**Hand-over note: city fire brigade, special rescue unit**

The brigade needs a tracked rescue robot with two arms. Driven by radio, it goes into smoke- or gas-filled halls and tunnels, takes an unconscious person aboard and brings them out. The brigade will take two a year and look after them in its own workshop.

- **Transport:** stowed, at most 2.2 m long, 1.4 m wide and 2.2 m high. The truck's tail lift takes 1,800 kg.
- **Casualty:** an adult of up to 110 kg and 1.9 m, lying on the floor. Clothing is the only sure hold. On the way aboard the person must not meet a step of more than 80 mm, and should lie wholly under cover on the way out.
- **Arms:** each lifts 20 kg at full stretch. The hands must take hold at floor level 1.3 m ahead of the body.
- **Driving:** 3 km/h, turning on the spot on asphalt with the casualty aboard, and passing over 50 mm rubble.
- **Endurance:** a 45-minute mission. Cameras, lights and speech must last four hours after drive power is cut.
- **Air:** ten minutes of breathing air for the casualty at 30 l/min. The operator needs readings of oxygen, carbon monoxide and flammable gas.
- **Supply:** the station charges at 48 V DC.
- **Surroundings:** smoke, hose spray, mud and debris. Nothing on the arms may snag.
- **Safety:** emergency stop to ISO 13850. Loading must not trap a head or hand. After a stop, a helper at the robot must be able to free the casualty without the radio.
- **Cost:** the brigade aims at €250,000 each for materials, bought parts and outside work. It would rather accept weight within the lift's limit than pay to save it.

Processes and suppliers are open.

---

**1. Move the bed to the person**

Lifting the whole casualty with the arms loses at the brief's own limits. At 1.3 m ahead of the body the lever from the shoulder is 1.41 m. Half of 1,080 N there gives 760 N m, and the arm's own weight adds about 590 N m. That is 1,350 N m a shoulder, all hanging on clothing.

So the arms only raise head and shoulders, 40 kg between them. A belt bed comes down to the floor, and its belts and the creeping tracks bring it under the person.

A fixed bed with a hinged ramp also loses. To fall 393 mm at 16.6° the ramp must be 1.38 m long, which blocks the front view when it is folded up. Instead the whole bed slides out 1,200 mm and tilts from 9° to 16.6°. Its nose ends 1.1 m ahead of the body, with the belt's top 62 mm above the floor.

**2. Fit the body round a lying adult**

The belts give 1,472 mm from nose roller to head bumper. The cover begins 38 mm ahead of the nose roller, so 1.9 m needs about 390 mm more body. With the hands stowed in front that makes 1,690 + 390 + 230 = 2,310 mm, over the truck's limit. As drawn, a tall person's lower legs stay outside, where a door frame or debris can strike them. Before release the mouth needs a powered folding hood with a leg rest that reaches at least 390 mm out once the casualty is in. It must fold clear of bed, cameras and lights, stop at a touch as it closes, and open by hand.

The tunnel lies between two 12 mm S235 side plates, 716 mm apart. Tracks, batteries and electrics fill the flanks. Each shoulder stands over its track, flush with the body's side at 600 mm from the centre line. An arm held upright would reach 2.6 m, so the arms fold at two elbows.

**3. Carry a bed that hangs far out**

The bed's rear is pivoted in a carriage on two size 25 rails. Two cam rollers at the mouth run in slots in its side guards and set its tilt.

- **Cam load:** fully out, the rollers are only 119 mm ahead of the pivot. With a tall casualty's centre 890 mm ahead of the pivot, and a bed of about 120 kg at 740 mm, each takes (1,080 × 890 + 1,180 × 740) / 119 / 2 = 7.7 kN.
- **Cam contact:** 0.418 √(7,700 × 210,000 / (20 × 20)) = 840 MPa. The strips are therefore 450 HB wear steel and wider than the roller.
- **Slide:** the pull is greatest fully out, where the slots stand 8.4° to the rails. It is 15.4 kN × sin 8.4° + 2.26 kN × sin 9.5° = 2.6 kN plus friction, against 3 kN rated.
- **Belts:** 1,080 N at 16.6° with friction of 0.3 needs 620 N. One 30 N m drum of 40 mm radius gives 750 N.
- **Bed bars:** the whole casualty on the middle of one 30 mm aluminium bar gives about 34 MPa.

The ball screw pulls at the left cheek only, which leaves the tunnel free. A 50 × 50 × 4 beam and a rib on each cheek keep the carriage square.

**4. Give the arms hollow joints**

Cased servomotors with belts and outside cables would be simpler to buy, but the cables would snag. Each joint instead has a hollow gear unit with a frameless motor, spring-applied brake and driver board behind it. Two power cores and a bus cable, each 3.3 mm thick, pass side by side through a 12 mm bore.

Worst static torques, with 20 kg at the fingers and estimated link masses:

| Joint | Needed, N m | Rated, N m |
|---|---|---|
| Shoulder | 362 + 612 = 974 | 1,090 |
| Upper arm roll, at 45° with the hand turned level | 488 × sin 45° + 107 × (1 − sin 45°) = 376 | 430 |
| Elbow | 242 + 246 = 488 | 500 |
| Front elbow | 168 + 96 = 264 | 280 |
| Fork roll | 107 | 150 |
| Wrist | 107 | 140 |
| Hand roll, load 100 mm off axis | 20 | 40 |

The upper arm's roll stops at 45°, which leaves room for links heavier than estimated. At 60° it would need 488 × sin 60° + 15 = 438 N m, more than its rating. The stop costs some reach to the side.

The upper arm roll also bears about 780 N m of tilting. It gets a cycloidal reducer with two main bearings for 1,160 N m; the other joints use strain wave units.

The links are 6061-T6. Even bent the weak way by 376 N m, the forearm's beam sees only about 22 MPa, so its size follows from the joints and the cable duct.

**5. Grip cloth and keep hold of it**

Two fingers open 100 mm on a left- and right-handed Tr10×2 screw. Its lead angle of about 4° locks it when power fails. Each finger is set to press with 400 N; two rubber faces at a friction of 0.5 hold 400 N, against 196 N of load. The 300 N that the drive is rated for would hold only 1.5 times the load, where friction grips are given at least twice, and a slip would drop the casualty's head. The pair's 800 N is within the drive's peak of 1,000 N, and the screw then keeps it. As the friction is assumed, the hold must still be tested on wet and muddy cloth. A hexagon key opens a dead hand.

**6. Turn 1.6 tonnes on the spot**

The skid turn sizes the traction motors. With friction of 0.7, 15.8 kN of weight, 1.1 m of ground contact and tracks 990 mm apart, each sprocket needs 0.7 × 15,800 × 1.1 / 4 / 0.99 × 0.1375 = 420 N m. A 4 kW motor through 42:1 gives 480 N m, and 3.7 km/h. A 6 mm S355 skid plate leads rubble under the motors with 68 mm of clearance.

With bed and arms out, about 3.7 kN m tips the robot over its front road rollers. The rest of its mass holds it down with roughly 8 kN m, helped by batteries and motors at the rear.

**7. Spend the weight allowance to save money**

Lithium batteries would save mass that the tail lift doesn't ask for, so sealed lead-acid batteries serve. Four of 135 Ah drive the robot at 48 V. Four of 55 Ah in an exchangeable drawer feed controls, cameras, lights and speech, and stay on after a stop.

The station's 48 V can't fill the drive batteries, which need about 4 × 14.4 = 57.6 V. A 14 A charger on the left side plate raises it, and feeds the drawer's charger too. From flat, the 190 Ah of both sets take about 14 hours, and the last part longer.

The same thinking settles the rails. Machining a 1.6 m weldment is costly, so each rail lies on 2 mm of epoxy that sets while a gauge holds the pair parallel.

**8. Stop without trapping anyone**

A stop button, the operator's stop or a lost radio link opens two contactors in series and cuts the brakes' supply. The head bumper, the two scanners at the mouth and the whisker switch under its header stop only inward motion, so bed and belts can still run out.

A wired pendant at the rear then moves one arm joint at a time under power. It has no selector for slide and belts, and needs one before release, so that a casualty caught at the mouth can be run out without the radio. No arm brake opens until its motor carries the load.

**Making two a year**

No part earns a mould or a casting pattern.

- **Chassis, track frames, battery trays:** laser-cut S235 plate and sawn tube, welded, then painted. Decks and battery trays are flat, so one shape serves both sides.
- **Covers:** laser-cut and bent sheet; the hood, the fenders' bumpers and the side housings' front corners are rolled.
- **Arm links:** milled from solid, with 12 mm corners in the main pockets for a long cutter. Both arms use the same pieces.
- **Collars, necks, wheels, shafts:** turned. Seats for bearings and dowels are finished to size.
- **Bought:** gear units, motors, brakes, tracks, rails, ball screw, belts, batteries, cameras, gas probe, and the air cylinder with its bell.

**Assembly and service**

1. Weld and paint the chassis; fit wheels, traction motors and tracks.
2. Bed the rails; fit ball screw and carriage.
3. Fit the battery drawer and its gate.
4. Build the bed on the bench, slide it in and pin it; close the underside.
5. Fit electrics, fenders, air, hood and side housings, then the drive batteries and rear panel.
6. Build each arm on the bench and bolt it on last, with eight M10 screws from inside the tunnel.

Drive batteries come out through the side doors. The belts open at a pinned joint.

**Check against the brief**

| Target | Verdict |
|---|---|
| Stowed size | Met: about 1,920 long, 1,224 over the stop buttons, 1,975 mm to the tallest aerial |
| 1,800 kg | Met by estimate at 1,500 kg; to be weighed |
| 110 kg casualty | Met by calculation for bars and belts; the slide isn't shown until friction and the bed's true weight are added to its 2.6 kN, of 3 kN rated; loading to be tested with a dummy |
| Step up to 80 mm | Met: 62 mm on a level floor |
| 1.9 m adult wholly covered | **Missed** by about 390 mm |
| 20 kg an arm | To be tested: the elbow has only about 2 % in hand, the front elbow 6 %, the shoulder 12 %, and the upper arm roll, which stops at 45°, about 14 %. The links' masses must first be taken from the model, and a larger drive fitted wherever they take a joint over its rating |
| Hold 1.3 m ahead | Met: about 1.45 m with the hands drawn in to the casualty's shoulders |
| 3 km/h; turning on asphalt | 3.7 km/h met by calculation; turning to be tested: 420 N m before the tracks' own rolling drag, of 480 rated and 960 peak |
| 50 mm rubble | Met: 68 mm |
| 45-minute mission | To be tested: 6.5 kWh nominal, but lead-acid gives much less in 45 minutes; the drives' consumption must be summed against that |
| Four hours of cameras, lights and speech | Met by calculation: 2.64 kWh × 0.8 / 336 W = 6 h |
| Ten minutes of air | Met for quantity: 2 l × 200 bar / 30 l/min = 13 min; the open bell's effect to be tested |
| Gas readings | Met: one probe reads all three |
| Entering flammable gas | Not shown: no motor, contactor or battery is specified as explosion-protected. The brigade must name the gas zones, and all electrical parts be chosen to suit |
| 48 V charging | Met by calculation: a charger on board raises the station's 48 V to the drive batteries' 57.6 V, and at 90 % efficiency takes 14 × 57.6 / 0.9 / 48 = 19 A of the socket's 20 A. That efficiency is assumed; the charger's data must show at least 84 %, or its current be cut |
| Spray and debris; no snagging | Arm cables are inside; the arm covers' seals aren't in the model yet; sealing to be tested once they are |
| ISO 13850, trapping, freeing | Circuits provided, except for slide and belts on the pendant; to be assessed and tested |
| €250,000 | Not costed: prices for materials, bought parts and outside work must be gathered; served by lead-acid batteries, epoxy-bedded rails, welded plate and shared arm pieces |

Other weak spots are the off-centre screw, the highly loaded cam strips and the unsprung track wheels. The carriage's skew, the strips' fatigue life and the wheels' shock loads must be worked out before release.

The model still lacks the powered folding hood with its leg rest, the arm covers' seals and the pendant's selector for slide and belts.

design.py (build123d, millimetres) builds the pieces and their assembly, and ends with product, the parts list, where each made piece names the folder of its shop programs. Part 1 of 7:

FILE: design.py
"""Tracked casualty-recovery robot: two seven-axis arms and a belt bed that slides out to the ground."""

import functools
import math
from collections import defaultdict, namedtuple
from contextlib import contextmanager

from build123d import *


# The mouth faces -y, the robot's left is +x, and y = 0 is the face of the mouth's surround.
LEFT, RIGHT = 1, -1
SIDES = {LEFT: "left", RIGHT: "right"}
LEAD_IN = 0.5
PLAY = 0.05  # of pilots and glued seats, off the shaft
PRESS, SOFT_PRESS = 0.03, 0.6  # of metal parts, and of rubber and plastic plugs
SEAT_PRESS, JOURNAL_PRESS = 0.02, 0.01  # of ball bearings: N7 and k5
SEAT_PLAY = 0.02  # of an outer ring that slides into its seat by hand: H7
PITCH = {2: 0.4, 3: 0.5, 4: 0.7, 5: 0.8, 6: 1, 8: 1.25, 10: 1.5, 12: 1.75, 18: 1.5}  # M18 is the cam follower's fine thread
CLEARANCE = {3: 3.4, 4: 4.5, 5: 5.5, 6: 6.6, 8: 9, 10: 11, 12: 13.5}
COUNTERBORE = {3: 6.5, 4: 8, 5: 10, 6: 11, 8: 15, 10: 18}


def ring_of(diameter, count, start=0.0, centre=(0, 0)):
    """Spots on a pitch circle."""
    return [(centre[0] + diameter / 2 * math.cos(a), centre[1] + diameter / 2 * math.sin(a)) for a in (math.radians(start + 360 * k / count) for k in range(count))]


def grid(us, vs):
    return [(u, v) for u in us for v in vs]


def both(value):
    return (-value, value)


def spread(first, last, count):
    return [first + (last - first) * k / (count - 1) for k in range(count)]


def sin(degrees):
    return math.sin(math.radians(degrees))


def cos(degrees):
    return math.cos(math.radians(degrees))


# ---------------------------------------------------------------- sizes: joint drives

# Gear units with their own output bearing; z = 0 is the face that lies on the link.
STRAIN_WAVE = "strain wave gear unit with sealed cross-roller output bearing"
CYCLOIDAL = "cycloidal reducer with two preloaded main bearings for 1160 N m of tilting"
Gear = namedtuple("Gear", "size flange_d flange_t body_d body_t circle screw screws out_d out_circle out_screw grams kind input", defaults=(STRAIN_WAVE, "wave generator"))
GEAR_50 = Gear(50, 190, 36, 157, 24, 174, 8, 12, 130, 104, 10, 8900)
GEAR_40 = Gear(40, 160, 30, 127, 20, 144, 8, 10, 104, 84, 8, 5000)
GEAR_32 = Gear(32, 138, 26, 112, 18, 125, 6, 12, 92, 76, 8, 3200)
GEAR_25 = Gear(25, 107, 24, 86, 14, 96, 5, 10, 70, 56, 6, 1500)
GEAR_ROLL = GEAR_32._replace(size=140, body_t=34, grams=5600, kind=CYCLOIDAL, input="crank")  # bears the whole arm's bending; its body runs on inside the collar
WAVE_D, WAVE_START, WAVE_LENGTH, WAVE_GRAMS, FLEXSPLINE_D = 44, 7, 19, 120, 47
PILOT_D, PILOT_H = 40, 3  # on every gear output
DOWEL_D, DOWEL_LENGTH, DOWEL_PRESS = 6, 12, 0.02
DOWEL_PLAY, DOWEL_HOLE_DEPTH = 0.1, 7  # a dowel is pressed into the link and slips into the gear's output

Brake = namedtuple("Brake", "d length circle disc_d newton_metres grams")
BRAKE_SMALL = Brake(56, 13, 48, 36, 1.5, 190)
BRAKE_MEDIUM = Brake(90, 16, 80, 68, 8, 620)
BRAKE_LARGE = Brake(112, 20, 100, 86, 18, 1200)
DISC_ROOM, DISC_FLOAT = (-6.5, -1.5), 0.3  # between a brake's armature and its counter plate

# Frameless motors, each in a cartridge that passes through the link's wall
Motor = namedtuple("Motor", "d length rotor_d housing_d tie_circle tie_screw tie_length brake rated peak grams")
MOTOR_115 = Motor(115, 64, 74, 135, 125, 5, 80, BRAKE_LARGE, 9.5, 31, 2170)
MOTOR_100 = Motor(100, 32, 62, 119, 110, 4, 50, BRAKE_MEDIUM, 4.2, 13.5, 950)
MOTOR_94 = Motor(94, 32, 58, 113, 104, 4, 50, BRAKE_MEDIUM, 3.7, 12.7, 850)
MOTOR_85 = Motor(85, 32, 52, 104, 95, 4, 50, BRAKE_MEDIUM, 2.9, 9.4, 670)
MOTOR_70 = Motor(70, 27, 42, 84, 77, 3, 45, BRAKE_SMALL, 1.25, 4, 340)
MOTOR_50 = Motor(50, 21, 30, 67, 59, 3, 40, BRAKE_SMALL, 0.55, 1.75, 135)
STATOR_LIP, SPIGOT_H, CAP_T, LEAD_HOLE = 3, 2, 9, 6
SHAFT_D, SHAFT_SEAT_D, SHAFT_BORE, SHAFT_HEXAGON, SHAFT_TAIL_D = 20, 23, 15, 18, 17
TUBE_D, TUBE_BORE, TUBE_REACH = 14, 12, 34
MAGNET_D, MAGNET_T, MAGNET_GAP = 30, 4, 1.3  # the gap to the board takes a sensor of 0.9; it is set with a feeler gauge, and the ring's set screw keeps it
MAGNET_PLAY, MAGNET_TRAVEL, MAGNET_SCREW = 0.03, 1, (2, 6)  # on its seat, along its seat, and the set screw's size and length
TUBE_BUSH_LENGTH = 8
CARRIER_D, CARRIER_BORE, CARRIER_H = 55, 41, 6
BOARD_D, BOARD_BORE, BOARD_T, BOARD_CIRCLE, BOARD_HOLE = 64, 16, 1.6, 48, 3.2
BOARD_SPOTS = ring_of(BOARD_CIRCLE, 3, 30)
LUG_R, LUG_ANGLES = 25.5, (94, 125)
LUG_SPOTS, LUG_TOP = [(LUG_R * cos(a), LUG_R * sin(a)) for a in LUG_ANGLES], 6  # the board's M3 terminals for plus and minus, each with two ring lugs
BUS_SPOTS, BUS_TOP = grid((-27, -19.5), [1.5]), 8  # its two sockets for the bus cable, with their plugs in
CORE_D, CORE_PITCH = 3.3, 3.4  # an arm's trunk: two silicone cores of 4 mm2 and the bus cable
PAD_R, PHASE_ANGLES, PHASE_HOLE, BRAKE_ANGLES, BRAKE_HOLE = 29.8, (6, -9, -24), 1.7, (15, 20), 0.9  # its holes for the leads of motor and brake

# N m and degrees a second at the joint: what the motor gives at 75 % efficiency, or what the gear bears if that is less
Drive = namedtuple("Drive", "gear motor ratio rated peak speed")
DRIVE_SHOULDER = Drive(GEAR_50, MOTOR_115, 160, 1090, 1500, 15)
DRIVE_ELBOW = Drive(GEAR_40, MOTOR_100, 160, 500, 840, 15)
DRIVE_ROLL = Drive(GEAR_ROLL, MOTOR_94, 160, 430, 670, 30)
DRIVE_MIDDLE = Drive(GEAR_32, MOTOR_85, 160, 280, 480, 30)
DRIVE_FORK = Drive(GEAR_32, MOTOR_70, 160, 150, 480, 30)
DRIVE_WRIST = Drive(GEAR_25, MOTOR_70, 160, 140, 225, 30)
DRIVE_HAND = Drive(GEAR_32, MOTOR_50, 100, 40, 130, 45)


def gear_height(gear):
    """From the link's face to the output's."""
    return gear.flange_t + gear.body_t + 1


def case_spots(gear):
    return ring_of(gear.circle, gear.screws, 180 / gear.screws)


def output_spots(gear, centre=(0, 0)):
    return ring_of(gear.out_circle, 8, 22.5, centre)


def dowel_spot(gear):
    return [(0, -gear.out_circle / 2)]


def housing_length(motor):
    return STATOR_LIP + motor.length + SPIGOT_H


def brake_back(motor):
    return -(housing_length(motor) + CAP_T + motor.brake.length)


# ---------------------------------------------------------------- sizes: arm
# A link's own axes: x outboard, z along the link toward the hand. Each is symmetric about its y = 0, so both arms share all pieces.

SHOULDER_Y, SHOULDER_Z = 110, 775
UPPER_X, FOREARM_X, WRIST_X = 520, 380, 496
UPPER_LENGTH, FOREARM_LENGTH, FORK_LENGTH = 610, 375, 400
UPPER_ANGLE, FOREARM_ANGLE, FORK_ANGLE, HAND_ANGLE = 33.5, -74.5, -172.5, -151  # back from upright
ARM_RANGES = {"shoulder": (-3, 127), "upper roll": (-15, 45), "elbow": (-30, 120), "front elbow": (-20, 160), "fork roll": (-150, 150), "wrist": (-120, 78), "hand roll": (-180, 180)}
UNFOLDED = {"elbow": 30, "front elbow": 60}  # stowed, the hand lies beside the shoulder; it is swung out before fork and wrist turn
PAYLOAD_KG = 20

SHOULDER_R, SHOULDER_HALF, SHOULDER_SPLIT = 95, 80, 40
SHOULDER_WALL, SHOULDER_FLOOR, SHOULDER_SKIN, SHOULDER_CHAMFER = 16, 22, 14, 12
SHOULDER_TOP, SHOULDER_PLATE_T = 195, 22
SHOULDER_RIM = SHOULDER_R - SHOULDER_WALL / 2
SHOULDER_COVER_SPOTS = grid(both(SHOULDER_RIM), (15, 75, 135)) + ring_of(2 * SHOULDER_RIM, 10, 18)[5:]
SHOULDER_PLATE_SPOTS = grid((-62, -20, 22), both(SHOULDER_RIM))
SHOULDER_SIDE_SPOTS = grid(both(30), [SHOULDER_TOP - SHOULDER_PLATE_T / 2])

COLLAR_D, COLLAR_H, COLLAR_SPIGOT, COLLAR_BORE = 130, 64, 24, 18
COLLAR_DOWEL_D, COLLAR_DOWEL_LENGTH, COLLAR_DOWEL_SPOTS = 10, 28, grid([0], both(40))  # they carry the roll's torque
COLLAR_RECESS, COLLAR_SINK = 16, 24
COLLAR_Z = SHOULDER_TOP + gear_height(GEAR_ROLL) - COLLAR_RECESS
UPPER_FOOT = COLLAR_Z + COLLAR_H - UPPER_LENGTH  # from the elbow
UPPER_R, UPPER_INNER, UPPER_SPLIT, UPPER_OUTER = 80, -32, 27, 62
UPPER_WALL, UPPER_FLOOR, UPPER_WEB, UPPER_SOLE, UPPER_CHAMFER = 24, 16, 7, 16, 33
UPPER_COVER_SPOTS = grid(both(64), (-270, -145, -20)) + [(0, 66)]
UPPER_LID_Z, UPPER_LID_SIZE = -205, (136, 170, 30)
UPPER_LID_SPOTS = grid(both(61), both(55))
UPPER_FLUSH_SPOTS = grid((-48, -30, 30, 48), (-108, -92))

HUB_D, HUB_T, HUB_FLOOR, HUB_RECESS, HUB_CAP_T = 136, 45, 12, 112, 3
HUB_CAP_SPOTS = ring_of(123, 6, 15)
BEAM_H, BEAM_X = 100, (-42, -6)
DUCT_W, DUCT_DEPTH, DUCT_END = 28, 30, 47
DUCT_COVER_SPOTS = grid(both(22), spread(85, FOREARM_LENGTH - 85, 3))
BEAM_EDGE_SPOTS = grid([sum(BEAM_X) / 2], (108, 207))
ELBOW_SPACER_D = 130
ELBOW_SPACER_H = UPPER_X + UPPER_INNER - gear_height(GEAR_40) - FOREARM_X

BOX_HALF, BOX_CHAMFER, BOX_TOP, BOX_BOTTOM = 71, 15, -111, 116
BOX_ROOM, BOX_LID_T, BOX_LID_CHAMFER = (45, -92, 68), 14, 10
BOX_PANEL_T, BOX_PANEL_END = 2, 82
BOX_PANEL_SPOTS = grid(both(23), (-100, 75)) + grid(both(50), (-67, -8, 51))
BOX_LID_SPOTS = grid(both(48), both(45))
BOX_SIDE_SPOTS, BOX_CORNER_SPOTS = grid(both(30), (88, 98, 108)), grid(both(63), [-88])
PLUG_BOX_Z, PLUG_BOX_SIZE = -50, (96, 84, 26)
PLUG_BOX_SPOTS = grid(both(41), [0]) + grid(both(25), both(35))

NECK_HUB_D, NECK_HUB_H, NECK_SEAM, NECK_D, NECK_BORE, NECK_SPIGOT = 112, 29, 20, 60, 20, 28
NECK_SPOTS, NECK_DOWEL_SPOTS = ring_of(44, 4, 45), ring_of(44, 2, 90)
BRIDGE_Z, BRIDGE_HALF = (-147, -122), 48  # from the wrist's axis
NECK_H = FORK_LENGTH + BRIDGE_Z[0] - BOX_BOTTOM - gear_height(GEAR_32)
FORK_R, FORK_TOP = 50, -149
WRIST_HALF_X, WRIST_HALF_Y, WRIST_TOP, WRIST_END = 50, 54, -95, 74
FORK_INNER = -WRIST_HALF_X - gear_height(GEAR_25)
FORK_INNER_T, FORK_OUTER, FORK_OUTER_T, FORK_COVER_T = 22, 59, 26, 16
BRIDGE_SPOTS = grid((-36, -18, 18, 36), [sum(BRIDGE_Z) / 2])
FORK_COVER_SPOTS = grid(both(42), (-112, -50, 10))
TRUNNION_PILOT, TRUNNION_BORE, TRUNNION_SPOTS = 24, 18, ring_of(39, 4, 45)

WRIST_ROOM = (35, -83, 55)
WRIST_LID_Z, WRIST_LID_SIZE = -15, (88, 150, 11)
WRIST_LID_SPOTS = grid(both(39), (-60, -15, 15, 60))
WRIST_PLATE_T, WRIST_PLATE_CHAMFER = 30, 24
WRIST_PLATE_SPOTS = grid(both(41), both(30))
HAND_Z = WRIST_END + WRIST_PLATE_T + gear_height(GEAR_32)

# The hand's pieces are measured from the wrist's axis.
HAND_HUB_D, HAND_HUB_H, HAND_HUB_FLOOR, HAND_HUB_ROOM = 120, 65, 14, 92
HAND_RING_D, HAND_RING_H = 124, 12
HAND_HUB_SPOTS = ring_of(103, 4, 45)
PALM_Z = HAND_Z + HAND_HUB_H + HAND_RING_H
PALM_T, HAND_END, FINGER_END = 20, 340, 478
HAND_HALF_Y, HAND_FLAT, HAND_HALF_X, HAND_CORNER, HAND_WALL, HAND_CHAMFER = 96, 47, 62, 14, 4, 30
HAND_SLOT, HAND_NOTCH = 50, 12
HAND_SCREW_Z = PALM_Z + 12
CHEEK_Y, CHEEK_T, CHEEK_HALF, CHEEK_END = 76, 6, 30, 323
CHEEK_SPOTS = grid(both(22), [CHEEK_Y + CHEEK_T / 2])
SPINDLE_Z, SPINDLE_D, SPINDLE_LEAD, JOURNAL_D, SPINDLE_NUT_D = 305, 10, 2, 6, 16
GRIP_MODULE, GRIP_TEETH, GRIP_GEAR_W, GRIP_HUB_D, GRIP_HUB_END, GRIP_FLAT = 1, 30, 4, 14, 8.5, 2.5
GRIP_MOTOR_Z, GRIP_MOTOR_D = SPINDLE_Z - GRIP_MODULE * GRIP_TEETH, 30
GRIP_MOTOR_SPOTS = grid(both(11), [GRIP_MOTOR_Z])
GUIDE_D, GUIDE_X, GUIDE_RISE = 10, 21, 9.5
GUIDE_SPOTS = grid(both(GUIDE_X), [SPINDLE_Z + v for v in both(GUIDE_RISE)])
BUSH_D, BUSH_LENGTH, BUSH_SPOTS = 15, 70, (GUIDE_SPOTS[0], GUIDE_SPOTS[3])  # each jaw runs on one diagonal pair of the four rods
JAW_Y, JAW_WAIST, JAW_EAR, JAW_TRAVEL = (2, 25), 12, 10, 50
JAW_HALF = GUIDE_X + JAW_EAR
FINGER_HALF, FINGER_Y, FINGER_ROOT, FINGER_TIP = 23, (20, 40), 336, 20
FINGER_SPOTS, FINGER_HOLES = grid(both(14), [348]), grid([0], spread(390, 440, 3))
PAD_SQUEEZE, RELEASE_KEY = 1.5, 3  # pads and tips meet at y = 0; a hexagon key in the lead screw opens a dead hand

# ---------------------------------------------------------------- sizes: chassis and tracks

HALF_WIDTH, BODY_END = 600, 1640
WALL_X, WALL_TOP, PLATE_T, TUB_T, PANEL_T, HOOD_T = (358, 370), 900, 12, 4, 3, 2
WALL_OUTLINE = [(PANEL_T, 305), (90, 305, 10), (140, 165, 10), (446, 165, 20), (480, 120, 20), (1204, 120, 20), (1204, 290, 10), (BODY_END, 290), (BODY_END, WALL_TOP), (PANEL_T, WALL_TOP)]
WALL_PORTS = AIR_PORT, LOW_PORT, ARM_PORT, HIGH_PORT, FEED_PORT = [(660, 843), (1598, 420), (1000, 800), (1598, 840), (1598, 780)]  # for air and cables
PORT_D, PORT_BORE, DECK_PORT = 46, 40, (520, 740)  # each has its bush
DECK_LEADS = [(-12, 4), (-4, 3), (4, 4), (12, 4)]  # place and diameter of the cables in the deck's port
SADDLE_Y, HOSE_SADDLE_Y, SADDLE_Z, SADDLE_SCREWS = (420, 620), (1150, 1400), 800, both(47)
JAMB_SPOTS = [(18, 580)]
SHOULDER_SPACER_H = UPPER_X - SHOULDER_HALF - gear_height(GEAR_50) - WALL_X[1]
AXLE_TUBE, AXLE_TUBE_Y, AXLE_TUBE_Z = (80, 60, 6), (548, 938), 176
TAIL_TUBE_Y = 1140  # a third, shorter one ties the inner track frames just ahead of the motors
NOSE_BEAM, NOSE_BEAM_Z, NOSE_BEAM_HOLES = (20, 240, 50), 330, (45, 80)
CROSS_TUBE, CROSS_TUBE_SPOTS = (60, 60, 4), [(48, 870), (230, 870)]
REAR_TUBE, REAR_TUBE_AT = (60, 60, 6), (1610, 320)
HOOP_Y, HOOP_W = (400, 1010, BODY_END - PLATE_T / 2), 50
WELD_GAP = 0.2

TRACK_X, TRACK_W, TRACK_T, TRACK_PITCH, LUG_H = 495, 200, 29, 72, 11
SPROCKET_TEETH, SPROCKET_R, SPROCKET_T = 12, 131, 20
SPROCKET_AT = (1320, TRACK_T + SPROCKET_R)
TRACK_TOP = SPROCKET_AT[1] + SPROCKET_R
ROLLER_R, IDLER_R, WHEEL_RIM, WHEEL_HUB_D, WHEEL_HALF = 60, 75, 22, 66, 42
WHEEL_BEARING, SEAL_W = "6205", 7  # a lip seal outside each bearing keeps the mud off
AXLE_SLEEVE_D, AXLE_END_PLAY = 32, 0.1
IDLER_AT = (138, TRACK_TOP - IDLER_R)
ROLLER_SPOTS = [(y, TRACK_T + ROLLER_R) for y in spread(215, 1035, 5)] + [(740, TRACK_TOP - ROLLER_R)]
POST_SPOTS = (ROLLER_SPOTS[0], *ROLLER_SPOTS[-2:])  # these axles are held outside by long hexagon posts
FRAME_GAP, FRAME_T, TAKE_UP, TAKE_UP_SLOT = 60, 10, (-8, 25), 14.2
INNER_FRAME_T = 20  # it carries the motor
TOWER_HOLE_D, TOWER_HOLE_Z = 36, 170
JACK_WEB_Y, JACK_X, JACK_LENGTH = 246, 49, 130
EYE_Y, EYE_Z, EYE_R, EYE_D = (445, 1050), 175, 28, 16
EYE_LEG, EYE_RISE = 45, 5  # welded below the frame's edge, and from the edge up to the bend's centre
TRACTION_SPIGOT, TRACTION_FLANGE, TRACTION_FLANGE_T, TRACTION_CIRCLE, SPROCKET_CIRCLE, SPROCKET_PILOT = 160, 220, 15, 192, 104, 70
TRACK_RATED, TRACK_PEAK, TRACK_SPEED = 480, 960, 428

# ---------------------------------------------------------------- sizes: bed and slide
# The bed's own axes: y from the nose roller to the rear

NOSE_AT, BED_SLOPE, BED_SLOPE_OUT, RAIL_SLOPE, STROKE = (38, 428), 9, 16.6, 9.5, 1200
PIVOT_S = 1505
BED = Pos(0, *NOSE_AT) * Rot(BED_SLOPE, 0, 0)
PIVOT_AT = (NOSE_AT[0] + PIVOT_S * cos(BED_SLOPE), NOSE_AT[1] + PIVOT_S * sin(BED_SLOPE))
RAIL = Pos(0, *PIVOT_AT) * Rot(RAIL_SLOPE, 0, 0)
BED_OUT = RAIL * Pos(0, -STROKE, 0) * Rot(BED_SLOPE_OUT - RAIL_SLOPE, 0, 0) * Pos(0, -PIVOT_S, 0)
BELT_HALF, BELT_T, NOSE_R, NOSE_WALL, DRUM_R, DRUM_HALF = 253, 2, 25, 3, 40, 258
DRUM_N = NOSE_R - DRUM_R
DRUM_TUBE_D, CROWN = 70, 0.5
Conveyor = namedtuple("Conveyor", "nose drum bars take_up")  # take_up: how far the nose can go on to tighten the belt
FRONT_CONVEYOR, REAR_CONVEYOR = Conveyor(0, 880, (110, 400, 690), 10), Conveyor(965, 1435, (1065, 1265), 5)
SLACKEN = 12  # and how far back, to close or change it
TRANSFER_S, TRANSFER_STEM, TRANSFER_N = (903, 944), (918, 932), (7, 23, 26)
TRANSFER_SPOTS = grid([sum(TRANSFER_STEM) / 2], (12, 20))
CONVEYORS = {"front": FRONT_CONVEYOR, "rear": REAR_CONVEYOR}
BED_X, GUARD_X = (262, 274), (296, 306)
BED_OUTLINE = [(-24, -24, 10), (-28, 20, 20), (0, 55, 20), (90, 55, 40), (190, 38, 100), (1482, 38, 8), (1482, -52, 8), (740, -52, 100), (150, -24, 100)]
BAR, SLIDER_T = 30, 3
SLIDER_SHORT = 28  # a slider bed ends this far from the axes of nose roller and drum, and clears both when it sags
BAR_N = NOSE_R - SLIDER_T - BAR / 2
BAR_SPOTS = [(s, BAR_N) for conveyor in CONVEYORS.values() for s in conveyor.bars]
SLIDER_SCREW_X = (-200, 0, 200)
AXLE_D, AXLE_HALF, DRUM_SHAFT_D, TUBE_WALL, BEARING_BOLTS = 20, 290, 20, 4, 32
CHAIN_PITCH, CHAIN_TEETH, CHAIN_X = 9.525, 16, (284, 289)  # 06B
CHAIN_CENTRES, CHAIN_INNER, CHAIN_WIDTH = 10 * CHAIN_PITCH, 5.7, 13.5  # between its inner plates, and over its pins
CHAIN_GUARD, CHAIN_GUARD_N, CHAIN_GUARD_S = (20, 12), 32, (55, 1529)
NOSE_HOLES = [(12, 44), (18, 31)]
CHAIN_GUARD_SPOTS = grid([67, 98, *spread(185, 485, 5), *spread(725, 1445, 4)], [CHAIN_GUARD_N])
HEAD_S, HEAD_N, HEAD_T = 1530, (40, 135), 3
HEAD_SIDE_SPOTS, HEAD_SPOTS = grid([PIVOT_S], (58, 117)), grid(both(180), (60, 115))
BUMPER_HALF, BUMPER_S, BUMPER_N = 260, 1472, (10, 190)
BELT_MOTOR_D, BELT_MOTOR_LENGTH, BELT_MOTOR_CIRCLE, BELT_PILOT = 62, 240, 52, 40
CHAIN_HUB_D, CHAIN_HUB_X, CHAIN_SCREW_X = 36, (280.5, 295.5), 292
CHAIN_KEY, CHAIN_KEY_LENGTH, KEYWAY_DEPTHS = 6, 14, (3.5, 2.8)  # in shaft and hub, to DIN 6885 for a shaft of 20
TAKE_UP_S, TAKE_UP_SCREW = 35, 50
HOOP_TUBE_D, HOOP_WALL, HOOP_BEND = 16, 2, 48
HOOP_PATH = [(-38, -15), (-38, 70), (65, 255), (420, 255)]
NOSE_WHEEL_AT, NOSE_WHEEL_R, NOSE_WHEEL_X = (30, 38), 78, (318, 346)
PIN_D, PIN_LENGTH = 20, 16
BED_PIN_D, BED_PIN_SPIGOT, BED_PIN_HEAD, WASHER_T = 24, 20, 4, 2.5
CAM_AT, CAM_D, CAM_OVERRUN, CAM_RELIEF, CAM_STRIP_W, CAM_STRIP_H = (200, 520), 40, 12, 8, 22, 15

RAIL_N, RAIL_SPAN, RAIL_W, RAIL_H = -70, (-1360, 80), 23, 22  # size 25
RAIL_HOLES = spread(RAIL_SPAN[0] + 30, RAIL_SPAN[1] - 30, 24)
RAIL_HOLE, RAIL_SINK = 7, 9  # size 25's fixing holes, 7 x 11 x 9
RAIL_BED_T, RAIL_BED_W, RAIL_DAM_D = 2, 30, 10  # a foam dam round each screw keeps the compound off its thread
RAIL_X = WALL_X[0] - RAIL_BED_T
BLOCK_Y, BLOCK_SIZE, BLOCK_HOLES = (-110, 30), (36, 80, 48), grid(both(17.5), both(17.5))
CARRIAGE_X = (RAIL_X - BLOCK_SIZE[0] - FRAME_T, RAIL_X - BLOCK_SIZE[0])
CARRIAGE_BEAM, CARRIAGE_BEAM_AT = (50, 50, 4), (66, -7)
CARRIAGE_RIB, CARRIAGE_RIB_Y, CARRIAGE_RIB_N = (30, 20), (-115, 90), -30  # flat bar, between the rail blocks and the bed pin's nut
SCREW_X, SCREW_N, SCREW_D, SCREW_LEAD, NUT_D = 286, -140, 25, 10, 40
NUT_Y = (-170, -120)
NUT_FLANGE_SPOTS, NUT_BLOCK_SPOTS = [spot for k, spot in enumerate(ring_of(51, 8)) if k % 4], grid([NUT_Y[1] - 14], (SCREW_N - 28, SCREW_N + 28))
BUFFER_T, OVERRUN = 8, 6  # from each end of the stroke to its buffer
SCREW_SPAN, SUPPORT_T, SUPPORT_BOLTS = (NUT_Y[0] - 16 - STROKE - OVERRUN - BUFFER_T, NUT_Y[1] + OVERRUN + BUFFER_T), 24, 31
SUPPORT_EDGE, SUPPORT_FOOT, SUPPORT_ROWS = -28, (32, 50), (SUPPORT_T / 2, -38)  # the foot reaches along the screw, so the thrust can't tip it
SUPPORT_Y = [end + way * row for end, way in zip(SCREW_SPAN, (-1, 1)) for row in SUPPORT_ROWS]
LIMIT_HALF, LIMIT_H, LIMIT_SCREWS, LIMIT_SLOT = 12, 34, both(14), both(8)
LIMIT_Y = (NUT_Y[1] + LIMIT_HALF, NUT_Y[0] - STROKE - LIMIT_HALF)  # the leading edge of the right cheek's lug reaches each switch only at the stroke's end
SLIDE_MOTOR_SPOTS = grid(both(20), both(22))
TROUGH_X, TROUGH_S, TROUGH_N, TROUGH_H = 267, (-1300, -60), -248, 30
ENERGY_X, ENERGY_H, ENERGY_R, ENERGY_ENDS = -290, 15, 48, (-630, -30)  # of the energy chain: its fixed and its moving end
END_SIZE, END_SPOTS = (40, 30, 17), grid(both(15.5), [15])
ARM_N = TROUGH_N + END_SIZE[2] + 2 * ENERGY_R
RAMP_SPOTS = grid((22, 48), [358])

# ---------------------------------------------------------------- sizes: covers and fittings

ROOF_Z, HOOD_R, HOOD_KNEE, HOOD_LEAN, HOOD_SKIRT, HOOD_SEAM = 1243, 330, 915, 9, 870, HOOP_Y[0]
HOOD_X = WALL_X[1] + HOOD_T
HOOD_SPOTS = grid((55, 240, 370), [884])
ROOF_SPOTS = grid((440, 680, 920, 1160, 1400, 1600), [884])
POD_HALF, POD_Z, POD_R, POD_FRAME_T, WINDOW_T = 212, (930, 1223), 50, 6, 4
WINDOW_SPOTS = grid(spread(-134, 134, 5), (POD_Z[0] + 11, POD_Z[1] - 11)) + grid(both(201), (1010, 1077, 1144)) + grid(both(198), [944]) + grid(both(190), [1201])
LENS_AT, LENS_D, SPEAKER_AT, SPEAKER_D = (0, 1011), 86, (134, 1008), 94
CAMERA_SPOTS, SHELF_T = grid(both(48), (110, 170)), 6
MOUTH_HALF, MOUTH_TOP, LIGHT_HALF, LIGHT_Z, LIGHT_H = 329, 828, 250, (858, 885), 25
SONAR_SPOTS = grid(both(38), [CROSS_TUBE_SPOTS[0][0] - 14])
WHISKER_X, WHISKER_Z, WHISKER_Y, WHISKER_SPOTS = 161, 809, (54, 100), grid(both(10), [62])
SCANNER_SIZE, SCANNER_AT, SCANNER_SPOTS = (24, 80, 54), (314, 122), grid([0], both(22))  # its curtain lies between a bed guard and the mouth's edge
NOZZLE_Y, NOZZLE_Z, NOZZLE_D, NOZZLE_H, NOZZLE_NECK_D, NOZZLE_INLET = 1330, 1030, 120, 70, 24, 14  # over the casualty's face

DECK_Z, SKIRT_BOTTOM, BUMPER_BOTTOM, BUMPER_R, LEG_X, WEB_Y, SKIRT_SEAM = 555, 358, 495, 150, (350, 393), 186, 860
SKIRT_X = HALF_WIDTH - PANEL_T
BRACKET_Y, BULKHEAD_Y = 257, (836, BODY_END - PLATE_T / 2)
BRACKET_SPOTS, DECK_SPOTS = grid([BRACKET_Y], (384, 460, 532)), grid((420, 500, 570), [BRACKET_Y])
CLIP_SPOTS = grid([583], (157, 215, 366, 447)) + [(516, 214)]  # screws of the cable clips under the deck; the clips are left out
DECK_PLUG_AT, DECK_PLUG = (562, 427), (18, 25)
GROMMET_PRESS = 2.6  # squeezes the deck's grommet by a ninth
SKIRT_SCREW_Z, FLANK_SCREW_Z = (406, 526), (600, 930, 975)
TRAY_T = 10
DOOR_Z, DOOR_SCREW_Y, LAP_RAIL, LAP = (395, 910), spread(900, 1590, 4), (6, 762, 30), 7.5
SILL_SPOTS = grid(DOOR_SCREW_Y, [SKIRT_BOTTOM + TRAY_T / 2])
DOOR_SPOTS = grid(DOOR_SCREW_Y, (DOOR_Z[0] + LAP, DOOR_Z[1] - LAP)) + grid(BULKHEAD_Y[1:], SKIRT_SCREW_Z + FLANK_SCREW_Z[:1])
FLANK_SPOTS = grid(BULKHEAD_Y[:1], FLANK_SCREW_Z) + grid(BULKHEAD_Y[1:], FLANK_SCREW_Z[1:])
SEAL_GAP, LID_SEAL = 4.2, (6, 9)  # between a side housing's lid and the roof
DOME_AT, DOME_D, DOME_Z = (487, 96), 144, 420
DOME_SPOTS, DOME_SEAMS = ring_of(110, 3, 90, DOME_AT), (450, 472)
BUMPER_EYE_ANGLE, BUMPER_EYE_Z = 15, 530
PLINTH_AT, PLINTH_SIZE, PLINTH_SPOTS = (475, 455), (150, 136, 44), grid(both(64), [0])
LAMP_SIZE = (180, 66)
SKIRT_LAMP_AT, FLANK_LAMP_Y, FLANK_LAMP_DROP = (660, 488), (1030, 1450), 52
RECESS_Y, RECESS_Z, RECESS_SPOTS = (555, 822), (420, 527), grid([540], SKIRT_SCREW_Z)
STOP_AT, LATCH_AT, LATCH_SIZE = (1211, 985), (942, 655), (70, 112)
FLANK_R, FLANK_TOP, FLANK_SLOPE = 215, (790, 1005), 3.5
FLANK_CENTRE = (HALF_WIDTH - FLANK_R, BULKHEAD_Y[0] - PLATE_T / 2)
REAR_SPOTS = grid(both(575), (400, 700, 960)) + grid(both(300), [1100]) + grid((-200, 200), [1220])
BULKHEAD_TOP = (998, 1045)
POLE_D, POLE_WALL, SOCKET = 28, 3, (38, 70)
PROBE_Y, MAST_Y = (y - PLATE_T / 2 - SOCKET[0] / 2 for y in BULKHEAD_Y)  # the sockets are welded to bulkheads and hoop
MAST_AT, POST_AT, AERIAL_AT = (465, MAST_Y), (461, PROBE_Y), (115, MAST_Y)
REAR_UNITS = KEY_AT, CHARGE_AT, PENDANT_SOCKET_AT, REAR_CAMERA_AT = [(430, 970), (480, 970), (-430, 970), (0, 960)]  # on the rear panel
PENDANT_SIZE, HOLSTER_AT, HOLSTER_T, HOLSTER_SCREWS = (70, 36, 170), (-490, 790), 2, both(48)
HOLSTER_SPOTS = [(HOLSTER_AT[0] + x, HOLSTER_AT[1]) for x in HOLSTER_SCREWS]
COAX_OFFSET = (40, -25)  # of the hole for the aerial's cable from its mast
POLE_TOP = {LEFT: 1510, RIGHT: 1823}
AERIAL_Z, AERIAL_OFFSET, AERIAL_D, AERIAL_LENGTH = {LEFT: 1505, RIGHT: 1300}, 48, 42, 470

CELL_SIZE, CELL_POLES, CELL_ROOM = (230, 277, 106), both(70), 40
LINER_T, LINER_GAP, PAD_T = 6, 4, 15  # the foam is squeezed by a third
DRAWER_HALF, DRAWER_Y, DRAWER_Z = 238, (84, 737), (212, 333)
CELL_ROWS = [DRAWER_Y[0] + TUB_T + LINER_GAP + CELL_SIZE[1] / 2 + k * (CELL_SIZE[1] + CELL_ROOM + 1) for k in range(2)]
DOCK_Y, DOCK_Z, DOCK_SPOTS = DRAWER_Y[1] + 36, 242, both(24)  # the plug at the drawer's back
DRAWER_LID_SPOTS, HANDLE_SPOTS = grid(spread(-200, 200, 4), [320]), grid(both(55), [268])
HANDLE_AXIS, HANDLE_DROP, HANDLE_BAR = (68, 256), 36, (8, 9)
GATE_HALF, GATE_END, GATE_Z, GATE_T, GATE_SWING = 300, 270, (214, 273), 4, 90
GATE_RIB, GATE_RIB_X = (12, 4), (-232, 266)
POST, POST_DEPTH, POST_HALF_H, POST_HOLE_X, POST_HOLES, POST_BOLT_AT = 40, 28, 36, 11, both(16), (-5, 12)
GATE_AXIS, KNUCKLE_R, LATCH_THROW = (-277, 75), 4.8, 8
HOOK_X, LOOP_Y = (284, 292), (69, 74)
RUNNER, SILL, BRACE_Y = (8, 40), (40, 30, 3), 170
SLIDE_SIZE, SLIDE_AT, DRAWER_TRAVEL = (19, 600, 53), (400, 234), 450
SLIDE_OUTER_HOLES, SLIDE_INNER_HOLES = (-250, -170, 160, 280), spread(-250, 250, 3)
SIDE_ROLLER_AT, SIDE_ROLLER_D = (126, 286), 46
BATTERY_SIZE, BATTERY_X, BATTERY_Y = (173, 341, 283), 485, (1035, 1400)
BATTERY_ROD_Y, BATTERY_FRAME_T, BATTERY_CLAMP_T = (854, 1217.5, 1581), 6, 12
BATTERY_NOOK, TERMINAL_AT, TERMINAL_D, TERMINAL_LENGTH, TERMINAL_LEAD = (45, 60, 45), (140, 260), 18, 20, 13  # the terminals lie sunk in the top corners and face the door
ELECTRICS_Y, ELECTRICS_Z, ELECTRICS_SPOTS = (860, 1570), 700, grid((900, 1215, 1530), [840])
AIR_AT, AIR_D, AIR_STRAP_Z = (WALL_X[1] + 50, 742), 100, (620, 740)
AIR_SPOTS = grid((AIR_AT[1] - 68, AIR_AT[1] + 68), AIR_STRAP_Z)

# A belly plate and a skid plate close the underside and lead rubble under the traction motors
BRACE_Z, BELLY_Z, SKID_Z, SKID_END_Z = AXLE_TUBE_Z + AXLE_TUBE[1] / 2 - SILL[1], AXLE_TUBE_Z - AXLE_TUBE[1] / 2, 74, REAR_TUBE_AT[1] - REAR_TUBE[1] / 2  # their upper faces
BELLY_HALF, BELLY_SCREW_X = WALL_X[0] - 2, spread(-300, 300, 4)
BELLY_PATH = [(y, z - PANEL_T / 2) for y, z in ((BRACE_Y - 20, BRACE_Z), (BRACE_Y + 30, BRACE_Z), (AXLE_TUBE_Y[0] - 48, BELLY_Z), (TAIL_TUBE_Y + 25, BELLY_Z))]
SKID_T, SKID_HALF, SKID_NOTCH, SKID_HAND_HOLE, SKID_BOLT_X = 6, 388, 50, (240, 110), spread(-320, 320, 5)
SKID_RAMP, SKID_RAMP_TOP = 45, REAR_TUBE_AT[0] - REAR_TUBE[0] / 2  # the rear ramp's slope, and where it meets the rear tube
SKID_PATH = [(y, z - SKID_T / 2) for y, z in ((TAIL_TUBE_Y - 35, BELLY_Z - PANEL_T), (TAIL_TUBE_Y + 30, BELLY_Z - PANEL_T), (SPROCKET_AT[0] - 35, SKID_Z),
                                              (SKID_RAMP_TOP - (SKID_END_Z - SKID_Z) / math.tan(math.radians(SKID_RAMP)), SKID_Z), (SKID_RAMP_TOP, SKID_END_Z), (BODY_END - 2, SKID_END_Z))]


# ---------------------------------------------------------------- features and the list of pieces

ALUMINIUM, STEEL, SHAFT_STEEL, CAM_STEEL = "aluminium 6061-T6", "mild steel S235", "steel C45", "wear steel 450 HB"
GALVANISED, STRONG_STEEL = "galvanised steel DX51D", "structural steel S355"
RED, BLACK, GREY, BRIGHT = "#d42a1c paint", "#1c1c1c paint", "#4b5053 paint", "aluminium"
WAYS = {"+x": (1, 0, 0), "-x": (-1, 0, 0), "+y": (0, 1, 0), "-y": (0, -1, 0), "+z": (0, 0, 1), "-z": (0, 0, -1)}
CUT, KEEP = Mode.SUBTRACT, Mode.INTERSECT
REAM_STOCK, REAM_RUN_OUT = 0.2, 0.6  # of a blind reamed hole: its drill is so much smaller, and goes so much further

Bore = namedtuple("Bore", "at along d depth kind")  # kind: drill, point (blind), flat (counterbore), ream, blind ream, tap, blind tap, sink
PIECES, BORES, BUILDING = {}, defaultdict(list), []


def listed(name, entry):
    """Gives a piece's function its name and its entry for the list of pieces; it is built once."""
    def enter(function):
        @functools.cache
        def make():
            BUILDING.append(name)
            shape = function()
            BUILDING.pop()
            if "bought" in entry:
                entry["threads"] = entry.get("threads", []) + [
                    {"male": False, "d": b.d, "pitch": PITCH[b.d], "from": list(b.at), "to": list(b.at + b.along * b.depth)} for b in BORES[name] if "tap" in b.kind]
            return shape
        make.name, make.entry = name, entry
        return make
    return enter


def made(name, material, finish, **more):
    return listed(name, {"folder": name.lower().replace(" ", "_").replace("-", "_"), "material": material, "finish": finish, **more})


def bought(name, sold_as, finish, grams=None, **more):
    return listed(name, {"bought": sold_as, "finish": finish, **({"grams": grams} if grams else {}), **more})


def plane(axis, at):
    """The plane square to an axis, in which a sketch has the other two coordinates in their order."""
    return {"x": Plane.YZ.offset(at), "y": Plane.XZ.offset(-at), "z": Plane.XY.offset(at)}[axis]


def on(way, at, spots=((0, 0),)):
    """Places on the face that looks that way, each with its z pointing out of the face."""
    sheet = plane(way[1], at)
    return [Plane(sheet.from_local_coords(spot), x_dir=sheet.x_dir, z_dir=WAYS[way]).location for spot in spots]


def sunk(places, depth):
    return [place * Pos(0, 0, -depth) for place in places]


def outline(corners, radius=0):
    """A polygon; a corner is (u, v), or (u, v, its own radius)."""
    with BuildSketch() as sketch:
        with BuildLine():
            Polyline(*[c[:2] for c in corners], close=True)
        make_face()
        for corner in corners:
            if r := corner[2] if len(corner) > 2 else radius:
                fillet(sketch.vertices().sort_by_distance((*corner[:2], 0))[0], r)
    return sketch.sketch


def panel(us, vs, radius=0):
    return outline([(us[0], vs[0]), (us[1], vs[0]), (us[1], vs[1]), (us[0], vs[1])], radius)


def disc(d, centre=(0, 0)):
    with BuildSketch() as sketch:
        with Locations(centre):
            Circle(d / 2)
    return sketch.sketch


def slot(a, b, width):
    a, b = Vector(*a), Vector(*b)
    with BuildSketch() as sketch:
        with Locations((a + b) / 2):
            SlotCenterToCenter((b - a).length, width, rotation=math.degrees(math.atan2(b.Y - a.Y, b.X - a.X)))
    return sketch.sketch


def tongue(radius, end, corner=0):
    """A link's outline: round about the origin, and straight to v = end."""
    way = math.copysign(1, end)
    with BuildSketch() as sketch:
        with BuildLine():
            FilletPolyline((-radius, 0), (-radius, end), (radius, end), (radius, 0), radius=corner) if corner else Polyline((-radius, 0), (-radius, end), (radius, end), (radius, 0))
            ThreePointArc((radius, 0), (0, -way * radius), (-radius, 0))
        make_face()
    return sketch.sketch


def octagon(half, corner):
    with BuildSketch() as sketch:
        Rectangle(2 * half, 2 * half)
        chamfer(sketch.vertices(), corner)
    return sketch.sketch


def slab(axis, span, sketch, mode=Mode.ADD):
    """Extrudes a sketch along an axis, from span[0] to span[1]."""
    extrude((plane(axis, span[0]) * sketch).faces(), amount=span[1] - span[0], dir=WAYS["+" + axis], mode=mode)


def block(xs, ys, zs, mode=Mode.ADD):
    slab("z", zs, panel(xs, ys), mode)


def turned(profile, lead_in=LEAD_IN, at=Plane.XY, mode=Mode.ADD):
    """Revolves (diameter, z) corners about z; every square outside corner gets a lead-in."""
    points = [Vector(d / 2, z) for d, z in profile]
    sense = sum(a.cross(b).Z for a, b in zip(points, points[1:] + points[:1]))
    corners = []
    for a, p, b in zip(points[-1:] + points[:-1], points, points[1:] + points[:1]):
        back, on_ = (a - p).normalized(), (b - p).normalized()
        square = lead_in and p.X > 0 and abs(back.dot(on_)) < 1e-6 and on_.cross(back).Z * sense > 0 and min((a - p).length, (b - p).length) > 2.5 * lead_in
        corners += [p + back * lead_in, p + on_ * lead_in] if square else [p]
    revolve((at.location * Plane.XZ.location * outline([(p.X, p.Y) for p in corners])).faces(), Axis(at.origin, at.z_dir), mode=mode)


def sleeve(outer, inner, zs, lead_in=0, at=Plane.XY, mode=Mode.ADD):
    turned([(inner, zs[0]), (outer, zs[0]), (outer, zs[1]), (inner, zs[1])], lead_in, at, mode)


def bevel(part, way, size):
    """Chamfers the rim of the outermost face that looks that way."""
    chamfer(part.faces().sort_by(Axis((0, 0, 0), WAYS[way]))[-1].outer_wire().edges(), size)


def drill(places, d, depth, kind="drill"):
    """Holes down from the places. A blind tapped hole's core goes three pitches further, a blind reamed one's by its run-out."""
    with BuildPart() as tool:
        if kind in ("point", "blind tap", "blind ream"):
            core, end = (d, depth) if kind == "point" else (d - PITCH[d], depth + 3 * PITCH[d]) if kind == "blind tap" else (round(d - REAM_STOCK, 1), depth + REAM_RUN_OUT)
            steps = [(d, -depth)] if kind == "point" else [(d, -depth), (core, -depth), (core, -end)]
            turned([(0, 0), (d, 0), *steps, (0, -end - core / 2 / math.tan(math.radians(59)))], 0)
        else:
            sleeve(d, 0, (-depth, 0))
    with Locations(*places):
        add(tool.part, mode=CUT)
    BORES[BUILDING[-1]] += [Bore(p.position, -Plane(p).z_dir, d, depth, kind) for p in places]


def tap(places, size, depth, through=False):
    drill(places, size, depth, "tap" if through else "blind tap")


def clear(places, size, depth, sink=0):
    """Clearance holes for screws, counterbored if the heads are sunk."""
    drill(places, CLEARANCE[size], depth)
    if sink:
        drill(places, COUNTERBORE[size], sink, "flat")


def seat(place, d, depth):
    """A bore that locates a pilot or bearing, with its lead-in."""
    turned([(0, 0), (d + 2 * LEAD_IN, 0), (d, -LEAD_IN), (d, -depth), (0, -depth)], 0, Plane(place), CUT)


def mirrored(make):
    """The right-hand twin of a left-hand piece."""
    def flip(v):
        return Vector(-v.X, v.Y, v.Z)
    with BuildPart() as part:
        add(mirror(make(), Plane.YZ, mode=Mode.PRIVATE))
    BORES[BUILDING[-1]] += [b._replace(at=flip(b.at), along=flip(b.along)) for b in BORES[make.name]]
    return part.part


# ---------------------------------------------------------------- standard parts

# Cap screws are class 12.9 and hex bolts 10.9, both zinc flake coated; the others are stainless.
# Every screw without a lock nut is set with thread locker, and the arms' covers with liquid gasket; neither is drawn
CAP, BUTTON, HEX, SUNK, GRUB = ("Cap screw", "ISO4762"), ("Button screw", "ISO7380"), ("Hex bolt", "ISO4017"), ("Flat screw", "ISO10642"), ("Set screw", "ISO4026")
CAP_HEAD = {2: (3.8, 1.5), 3: (5.5, 2.5), 4: (7, 3), 5: (8.5, 4), 6: (10, 5), 8: (13, 6), 10: (16, 8), 12: (18, 10)}  # across, key
HEXAGON = {6: (10, 4, 5.2), 8: (13, 5.3, 6.8), 10: (16, 6.4, 8.4), 12: (18, 7.5, 10.8)}  # across flats, bolt's head, nut
LOCK_NUT = {3: (5.5, 2.4, 4), 5: (8, 4.7, 6.2), 8: (13, 6.8, 9.2), 10: (16, 8.4, 11.4)}  # across flats, hexagon, whole height
BEARINGS = {"F626": (6, 19, 6, 10), "6205": (25, 52, 15, 33.6), "6804": (20, 32, 7, 23.8), "6805": (25, 37, 7, 28.8), "7204": (20, 47, 14, 28.6)}
ANGULAR_CONTACT = {"7204": "angular contact ball bearing 7204 B, sealed, 20 x 47 x 14"}
BEARING_FLANGE_D, BEARING_FLANGE_T = 22, 1.5  # F626


def seat_of(number):
    """Journal, housing bore and width for a bearing."""
    bore, outside, width, _ = BEARINGS[number]
    return bore + JOURNAL_PRESS, outside - (SEAT_PRESS if outside > 30 else SEAT_PRESS / 2), width


def sliding_seat_of(number):
    """The same, where the inner ring is pressed on first, so that no press may load the outer one."""
    bore, outside, width, _ = BEARINGS[number]
    return bore + JOURNAL_PRESS, outside + SEAT_PLAY, width


def hexagon(across):
    return outline(ring_of(across / cos(30), 6))


@functools.cache
def screw(kind, size, length):
    @bought(f"{kind[0]} M{size}x{length}", f"{kind[1]} M{size}x{length}", "zinc steel" if kind in (CAP, HEX) else "stainless steel")
    def make_screw():
        across, key = CAP_HEAD[size]
        with BuildPart() as part:
            if kind == HEX:
                sleeve(size, 0, (-length, 0))
                slab("z", (0, HEXAGON[size][1]), hexagon(HEXAGON[size][0]))
            else:
                head = {CAP: [(size, 0), (across, 0), (across, 0.9 * size), (across - 0.2 * size, size)],
                        BUTTON: [(size, 0), (1.9 * size, 0), (1.9 * size, 0.08 * size), (1.6 * size, 0.32 * size), (0.9 * size, 0.55 * size)],
                        SUNK: [(size, -0.62 * size), (2.24 * size, 0)], GRUB: [(size, 0)]}[kind]
                top = head[-1][1]
                turned([(0, -length), (size, -length), *head, (0, top)], 0)
                slab("z", (top - 0.4 * size, top), hexagon(key if kind == CAP else 0.55 * size), CUT)
        return part.part
    return make_screw

@functools.cache
def nut(size):
    @bought(f"Nut M{size}", f"ISO4032 M{size}", "zinc steel")
    def make_nut():
        with BuildPart() as part:
            slab("z", (0, HEXAGON[size][2]), hexagon(HEXAGON[size][0]))
            sleeve(size, 0, (0, HEXAGON[size][2]), mode=CUT)
        return part.part
    return make_nut


@functools.cache
def lock_nut(size):
    @bought(f"Lock nut M{size}", f"ISO10511 M{size}", "stainless steel")
    def make_lock_nut():
        across, body, height = LOCK_NUT[size]
        with BuildPart() as part:
            slab("z", (0, body), hexagon(across))
            sleeve(0.9 * across, 0, (body, height))
            sleeve(size, 0, (0, height), mode=CUT)
        return part.part
    return make_lock_nut


def plain_ring(outer, inner, zs):
    with BuildPart() as part:
        sleeve(outer, inner, zs)
    return part.part


@functools.cache
def dowel(d, length):
    return bought(f"Dowel {d}x{length}", f"ISO2338 {d}x{length}", "steel")(lambda: plain_ring(d, 0, (0, length)))


@functools.cache
def bearing(number):
    """Inner and outer ring."""
    bore, outside, width, race = BEARINGS[number]
    sold_as, grams, more = (ANGULAR_CONTACT[number], (30, 80), {"material": "steel"}) if number in ANGULAR_CONTACT else (f"BEARING {number}", (None, None), {})
    return (bought(f"Bearing {number} inner ring", sold_as, "steel", grams[0], **more)(lambda: plain_ring(race, bore, (0, width))),
            bought(f"Bearing {number} outer ring", sold_as, "steel", grams[1], **more)(lambda: plain_ring(outside, race + 0.1, (0, width))))


def hexagon_ring(outer, zs):
    """A hub for a rotor shaft's hexagon."""
    with BuildPart() as part:
        slab("z", zs, disc(outer) - hexagon(SHAFT_HEXAGON))
    return part.part


@functools.cache
def gear_unit(drive):
    """Case, output and input of a gear unit. The case has the sliding seat for the rotor's front bearing."""
    gear, motor = drive.gear, drive.motor
    name = f"Gear {gear.size}x{motor.d}"
    sold_as = f"{gear.kind}, size {gear.size}, {drive.ratio}:1, hollow shaft, flange for a {motor.d} mm motor"
    face = gear_height(gear)

    @bought(name + " case", sold_as, "blackened steel", round(0.7 * gear.grams) - WAVE_GRAMS, material="steel")
    def make_case():
        spigot, (_, outside, width) = motor.d - 2 * STATOR_LIP - PLAY, sliding_seat_of("6804")
        with BuildPart() as part:
            turned([(outside, -SPIGOT_H), (spigot, -SPIGOT_H), (spigot, 0), (gear.flange_d, 0), (gear.flange_d, gear.flange_t), (gear.body_d, gear.flange_t), (gear.body_d, face - 1),
                    (gear.out_d + 0.1, face - 1), (gear.out_d + 0.1, WAVE_LENGTH + 0.5), (FLEXSPLINE_D + 0.1, WAVE_LENGTH + 0.5), (FLEXSPLINE_D + 0.1, WAVE_START - 0.2),
                    (outside - 4, WAVE_START - 0.2), (outside - 4, width - SPIGOT_H), (outside, width - SPIGOT_H)], 0)
            clear(on("+z", gear.flange_t, case_spots(gear)), gear.screw, gear.flange_t)
            tap(on("-z", 0, ring_of(motor.tie_circle, 4, 45)), motor.tie_screw, 12)
        return part.part

    @bought(name + " output", sold_as, "blackened steel", round(0.3 * gear.grams), material="steel")
    def make_output():
        with BuildPart() as part:
            turned([(TUBE_D + PLAY, WAVE_LENGTH + 0.6), (WAVE_D + 0.1, WAVE_LENGTH + 0.6), (WAVE_D + 0.1, WAVE_START), (FLEXSPLINE_D, WAVE_START), (FLEXSPLINE_D, WAVE_LENGTH + 0.6),
                    (gear.out_d, WAVE_LENGTH + 0.6), (gear.out_d, face), (PILOT_D - PLAY, face), (PILOT_D - PLAY, face + PILOT_H),
                    (TUBE_BORE, face + PILOT_H), (TUBE_BORE, TUBE_REACH), (TUBE_D + PLAY, TUBE_REACH)])
            tap(on("+z", face, output_spots(gear)), gear.out_screw, 2 * gear.out_screw)
            drill(on("+z", face, dowel_spot(gear)), DOWEL_D + DOWEL_PLAY, DOWEL_HOLE_DEPTH, "point")
        return part.part

    @bought(f"{name} {gear.input}", sold_as, "steel", WAVE_GRAMS, material="steel")
    def make_input():
        return hexagon_ring(WAVE_D, (WAVE_START, WAVE_LENGTH))

    return make_case, make_output, make_input


@functools.cache
def motor_kit(motor):
    """Stator and rotor of a frameless motor."""
    sold_as = f"frameless brushless motor {motor.d} mm, 48 V, {motor.rated} N m rated, {motor.peak} N m peak"
    zs = (-STATOR_LIP - motor.length, -STATOR_LIP)
    return (bought(f"Stator {motor.d}", sold_as, "copper", round(0.75 * motor.grams), material="steel")(lambda: plain_ring(motor.d - PLAY, motor.rotor_d + 1, zs)),
            bought(f"Rotor {motor.d}", sold_as, "steel", round(0.25 * motor.grams), material="steel")(lambda: plain_ring(motor.rotor_d, SHAFT_SEAT_D + PLAY, (zs[0] + 2, zs[1] - 2))))


@functools.cache
def brake_kit(brake):
    """Magnet body with its steel counter plate, and the friction disc, which floats on the shaft's hexagon; z = 0 lies on the motor's cap."""
    sold_as = f"spring-applied holding brake {brake.d} mm, 24 V 6 W, {brake.newton_metres} N m, for a hexagon of {SHAFT_HEXAGON}"
    back, front = DISC_ROOM

    @bought(f"Brake {brake.d} body", sold_as, "zinc steel", round(0.9 * brake.grams), material="steel")
    def make_body():
        with BuildPart() as part:
            sleeve(brake.d, SHAFT_D + 2, (-brake.length, 0))
            sleeve(brake.disc_d + 1, 0, DISC_ROOM, mode=CUT)
            clear(on("-z", -brake.length, ring_of(brake.circle, 3, 90)), 3, brake.length, sink=3.5)
            tap(on("-z", -brake.length, BOARD_SPOTS), 3, 6)
            block((-brake.d, -brake.disc_d / 2 - 1), both(6), (-brake.length, 0), CUT)  # way for the motor's leads
        return part.part

    return make_body, bought(f"Brake {brake.d} disc", sold_as, "blackened steel", round(0.1 * brake.grams), material="steel")(lambda: hexagon_ring(brake.disc_d, (back + DISC_FLOAT, front - DISC_FLOAT)))


def magnet_ring(seat_d):
    with BuildPart() as part:
        sleeve(MAGNET_D, seat_d + MAGNET_PLAY, (-MAGNET_T, 0))
        tap(on("+y", MAGNET_D / 2, [(0, -MAGNET_T / 2)]), MAGNET_SCREW[0], (MAGNET_D - seat_d) / 2 + 0.5, through=True)
    return part.part


@bought("Rotor magnet ring", "nonius encoder disc 17 x 30 x 4, two tracks, 32 pole pairs, on a steel hub for a set screw", "blackened steel", 13)
def make_rotor_magnet_ring():
    return magnet_ring(SHAFT_TAIL_D)


@bought("Output magnet ring", "nonius encoder disc 14 x 30 x 4, two tracks, 32 pole pairs, on a steel hub for a set screw", "blackened steel", 15)
def make_output_magnet_ring():
    return magnet_ring(TUBE_D)


@bought("Tube bush", "thin-walled plain bush 14 x 15 x 8, PTFE on a steel back", "bronze", 1, material="steel")
def make_tube_bush():
    """In the rotor's tail, it centres the cable tube right beside the output's encoder ring."""
    return plain_ring(SHAFT_BORE + SEAT_PRESS, TUBE_D + PLAY, (0, TUBE_BUSH_LENGTH))


def lead_radius(motor):
    return max(motor.d / 2 - 4, motor.brake.disc_d / 2 + 3.5)


@bought("Lead bush", "cable bush, silicone, 6 x 5 x 11", "white rubber", 1, material="rubber")
def make_lead_bush():
    return plain_ring(LEAD_HOLE + 0.2, LEAD_HOLE - 1, (0, CAP_T + SPIGOT_H))


def motor_housing(motor):
    length, outside, lip = housing_length(motor), motor.housing_d - PLAY, motor.d - 2 * STATOR_LIP
    with BuildPart() as part:
        turned([(lip, 0), (outside, 0), (outside, -length), (motor.d, -length), (motor.d, -STATOR_LIP), (lip, -STATOR_LIP)])
        clear(on("-z", -length, ring_of(motor.tie_circle, 4, 45)), motor.tie_screw, length)
    return part.part


def motor_cap(motor):
    _, outside, width = seat_of("6804")
    rim, spigot = motor.housing_d - 2, motor.d - PLAY
    with BuildPart() as part:
        turned([(outside, SPIGOT_H - 0.2), (spigot, SPIGOT_H - 0.2), (spigot, 0), (rim, 0), (rim, -CAP_T), (outside - 4, -CAP_T), (outside - 4, -width), (outside, -width)])
        clear(on("-z", -CAP_T, ring_of(motor.tie_circle, 4, 45)), motor.tie_screw, CAP_T, sink=motor.tie_screw + 0.5)
        tap(on("-z", -CAP_T, ring_of(motor.brake.circle, 3, 90)), 3, 5.5)
        drill(on("-z", -CAP_T, [(-lead_radius(motor), 0)]), LEAD_HOLE, CAP_T + SPIGOT_H)
    return part.part


def shaft_end(motor):
    return brake_back(motor) - CARRIER_H + MAGNET_GAP


def shaft_hexagons(motor):
    """The spans of the front one, for the gear's input, and of the rear one, for the brake's disc."""
    return (WAVE_START - 1, WAVE_LENGTH), (shaft_end(motor) + MAGNET_T + MAGNET_TRAVEL, 1 - housing_length(motor) - CAP_T)


def rotor_shaft(motor):
    """Its two shoulders lie between a bearing in the gear's case and one in the motor's cap."""
    shoulder, end, journal, corners = -housing_length(motor), shaft_end(motor), seat_of("6804")[0], SHAFT_D - 0.1
    front, rear = shaft_hexagons(motor)
    with BuildPart() as part:
        turned([(SHAFT_BORE, front[1]), (corners, front[1]), (corners, front[0]), (journal, front[0] - 1), (journal, -SPIGOT_H), (SHAFT_SEAT_D, -SPIGOT_H), (SHAFT_SEAT_D, shoulder),
                (journal, shoulder), (journal, rear[1] + 1), (corners, rear[1]), (corners, rear[0]), (SHAFT_TAIL_D, rear[0]), (SHAFT_TAIL_D, end), (SHAFT_BORE, end)])
        for span in (front, rear):
            slab("z", span, disc(SHAFT_SEAT_D) - hexagon(SHAFT_HEXAGON - PLAY), CUT)
        drill(on("+z", front[1]), SHAFT_BORE, front[1] - end, "ream")
    return part.part


def tube_end(motor):
    return brake_back(motor) - CARRIER_H - BOARD_T - MAGNET_GAP - MAGNET_T - MAGNET_TRAVEL


def cable_tube(motor):
    """Turns with the gear's output: it shields the cable from the rotor and carries the output's encoder ring."""
    with BuildPart() as part:
        sleeve(TUBE_D, TUBE_BORE, (tube_end(motor), TUBE_REACH))
    return part.part


@made("Motor housing 115", ALUMINIUM, BRIGHT)
def make_motor_housing_115():
    return motor_housing(MOTOR_115)


@made("Motor cap 115", ALUMINIUM, BRIGHT)
def make_motor_cap_115():
    return motor_cap(MOTOR_115)


@made("Rotor shaft 115", SHAFT_STEEL, "steel")
def make_rotor_shaft_115():
    return rotor_shaft(MOTOR_115)
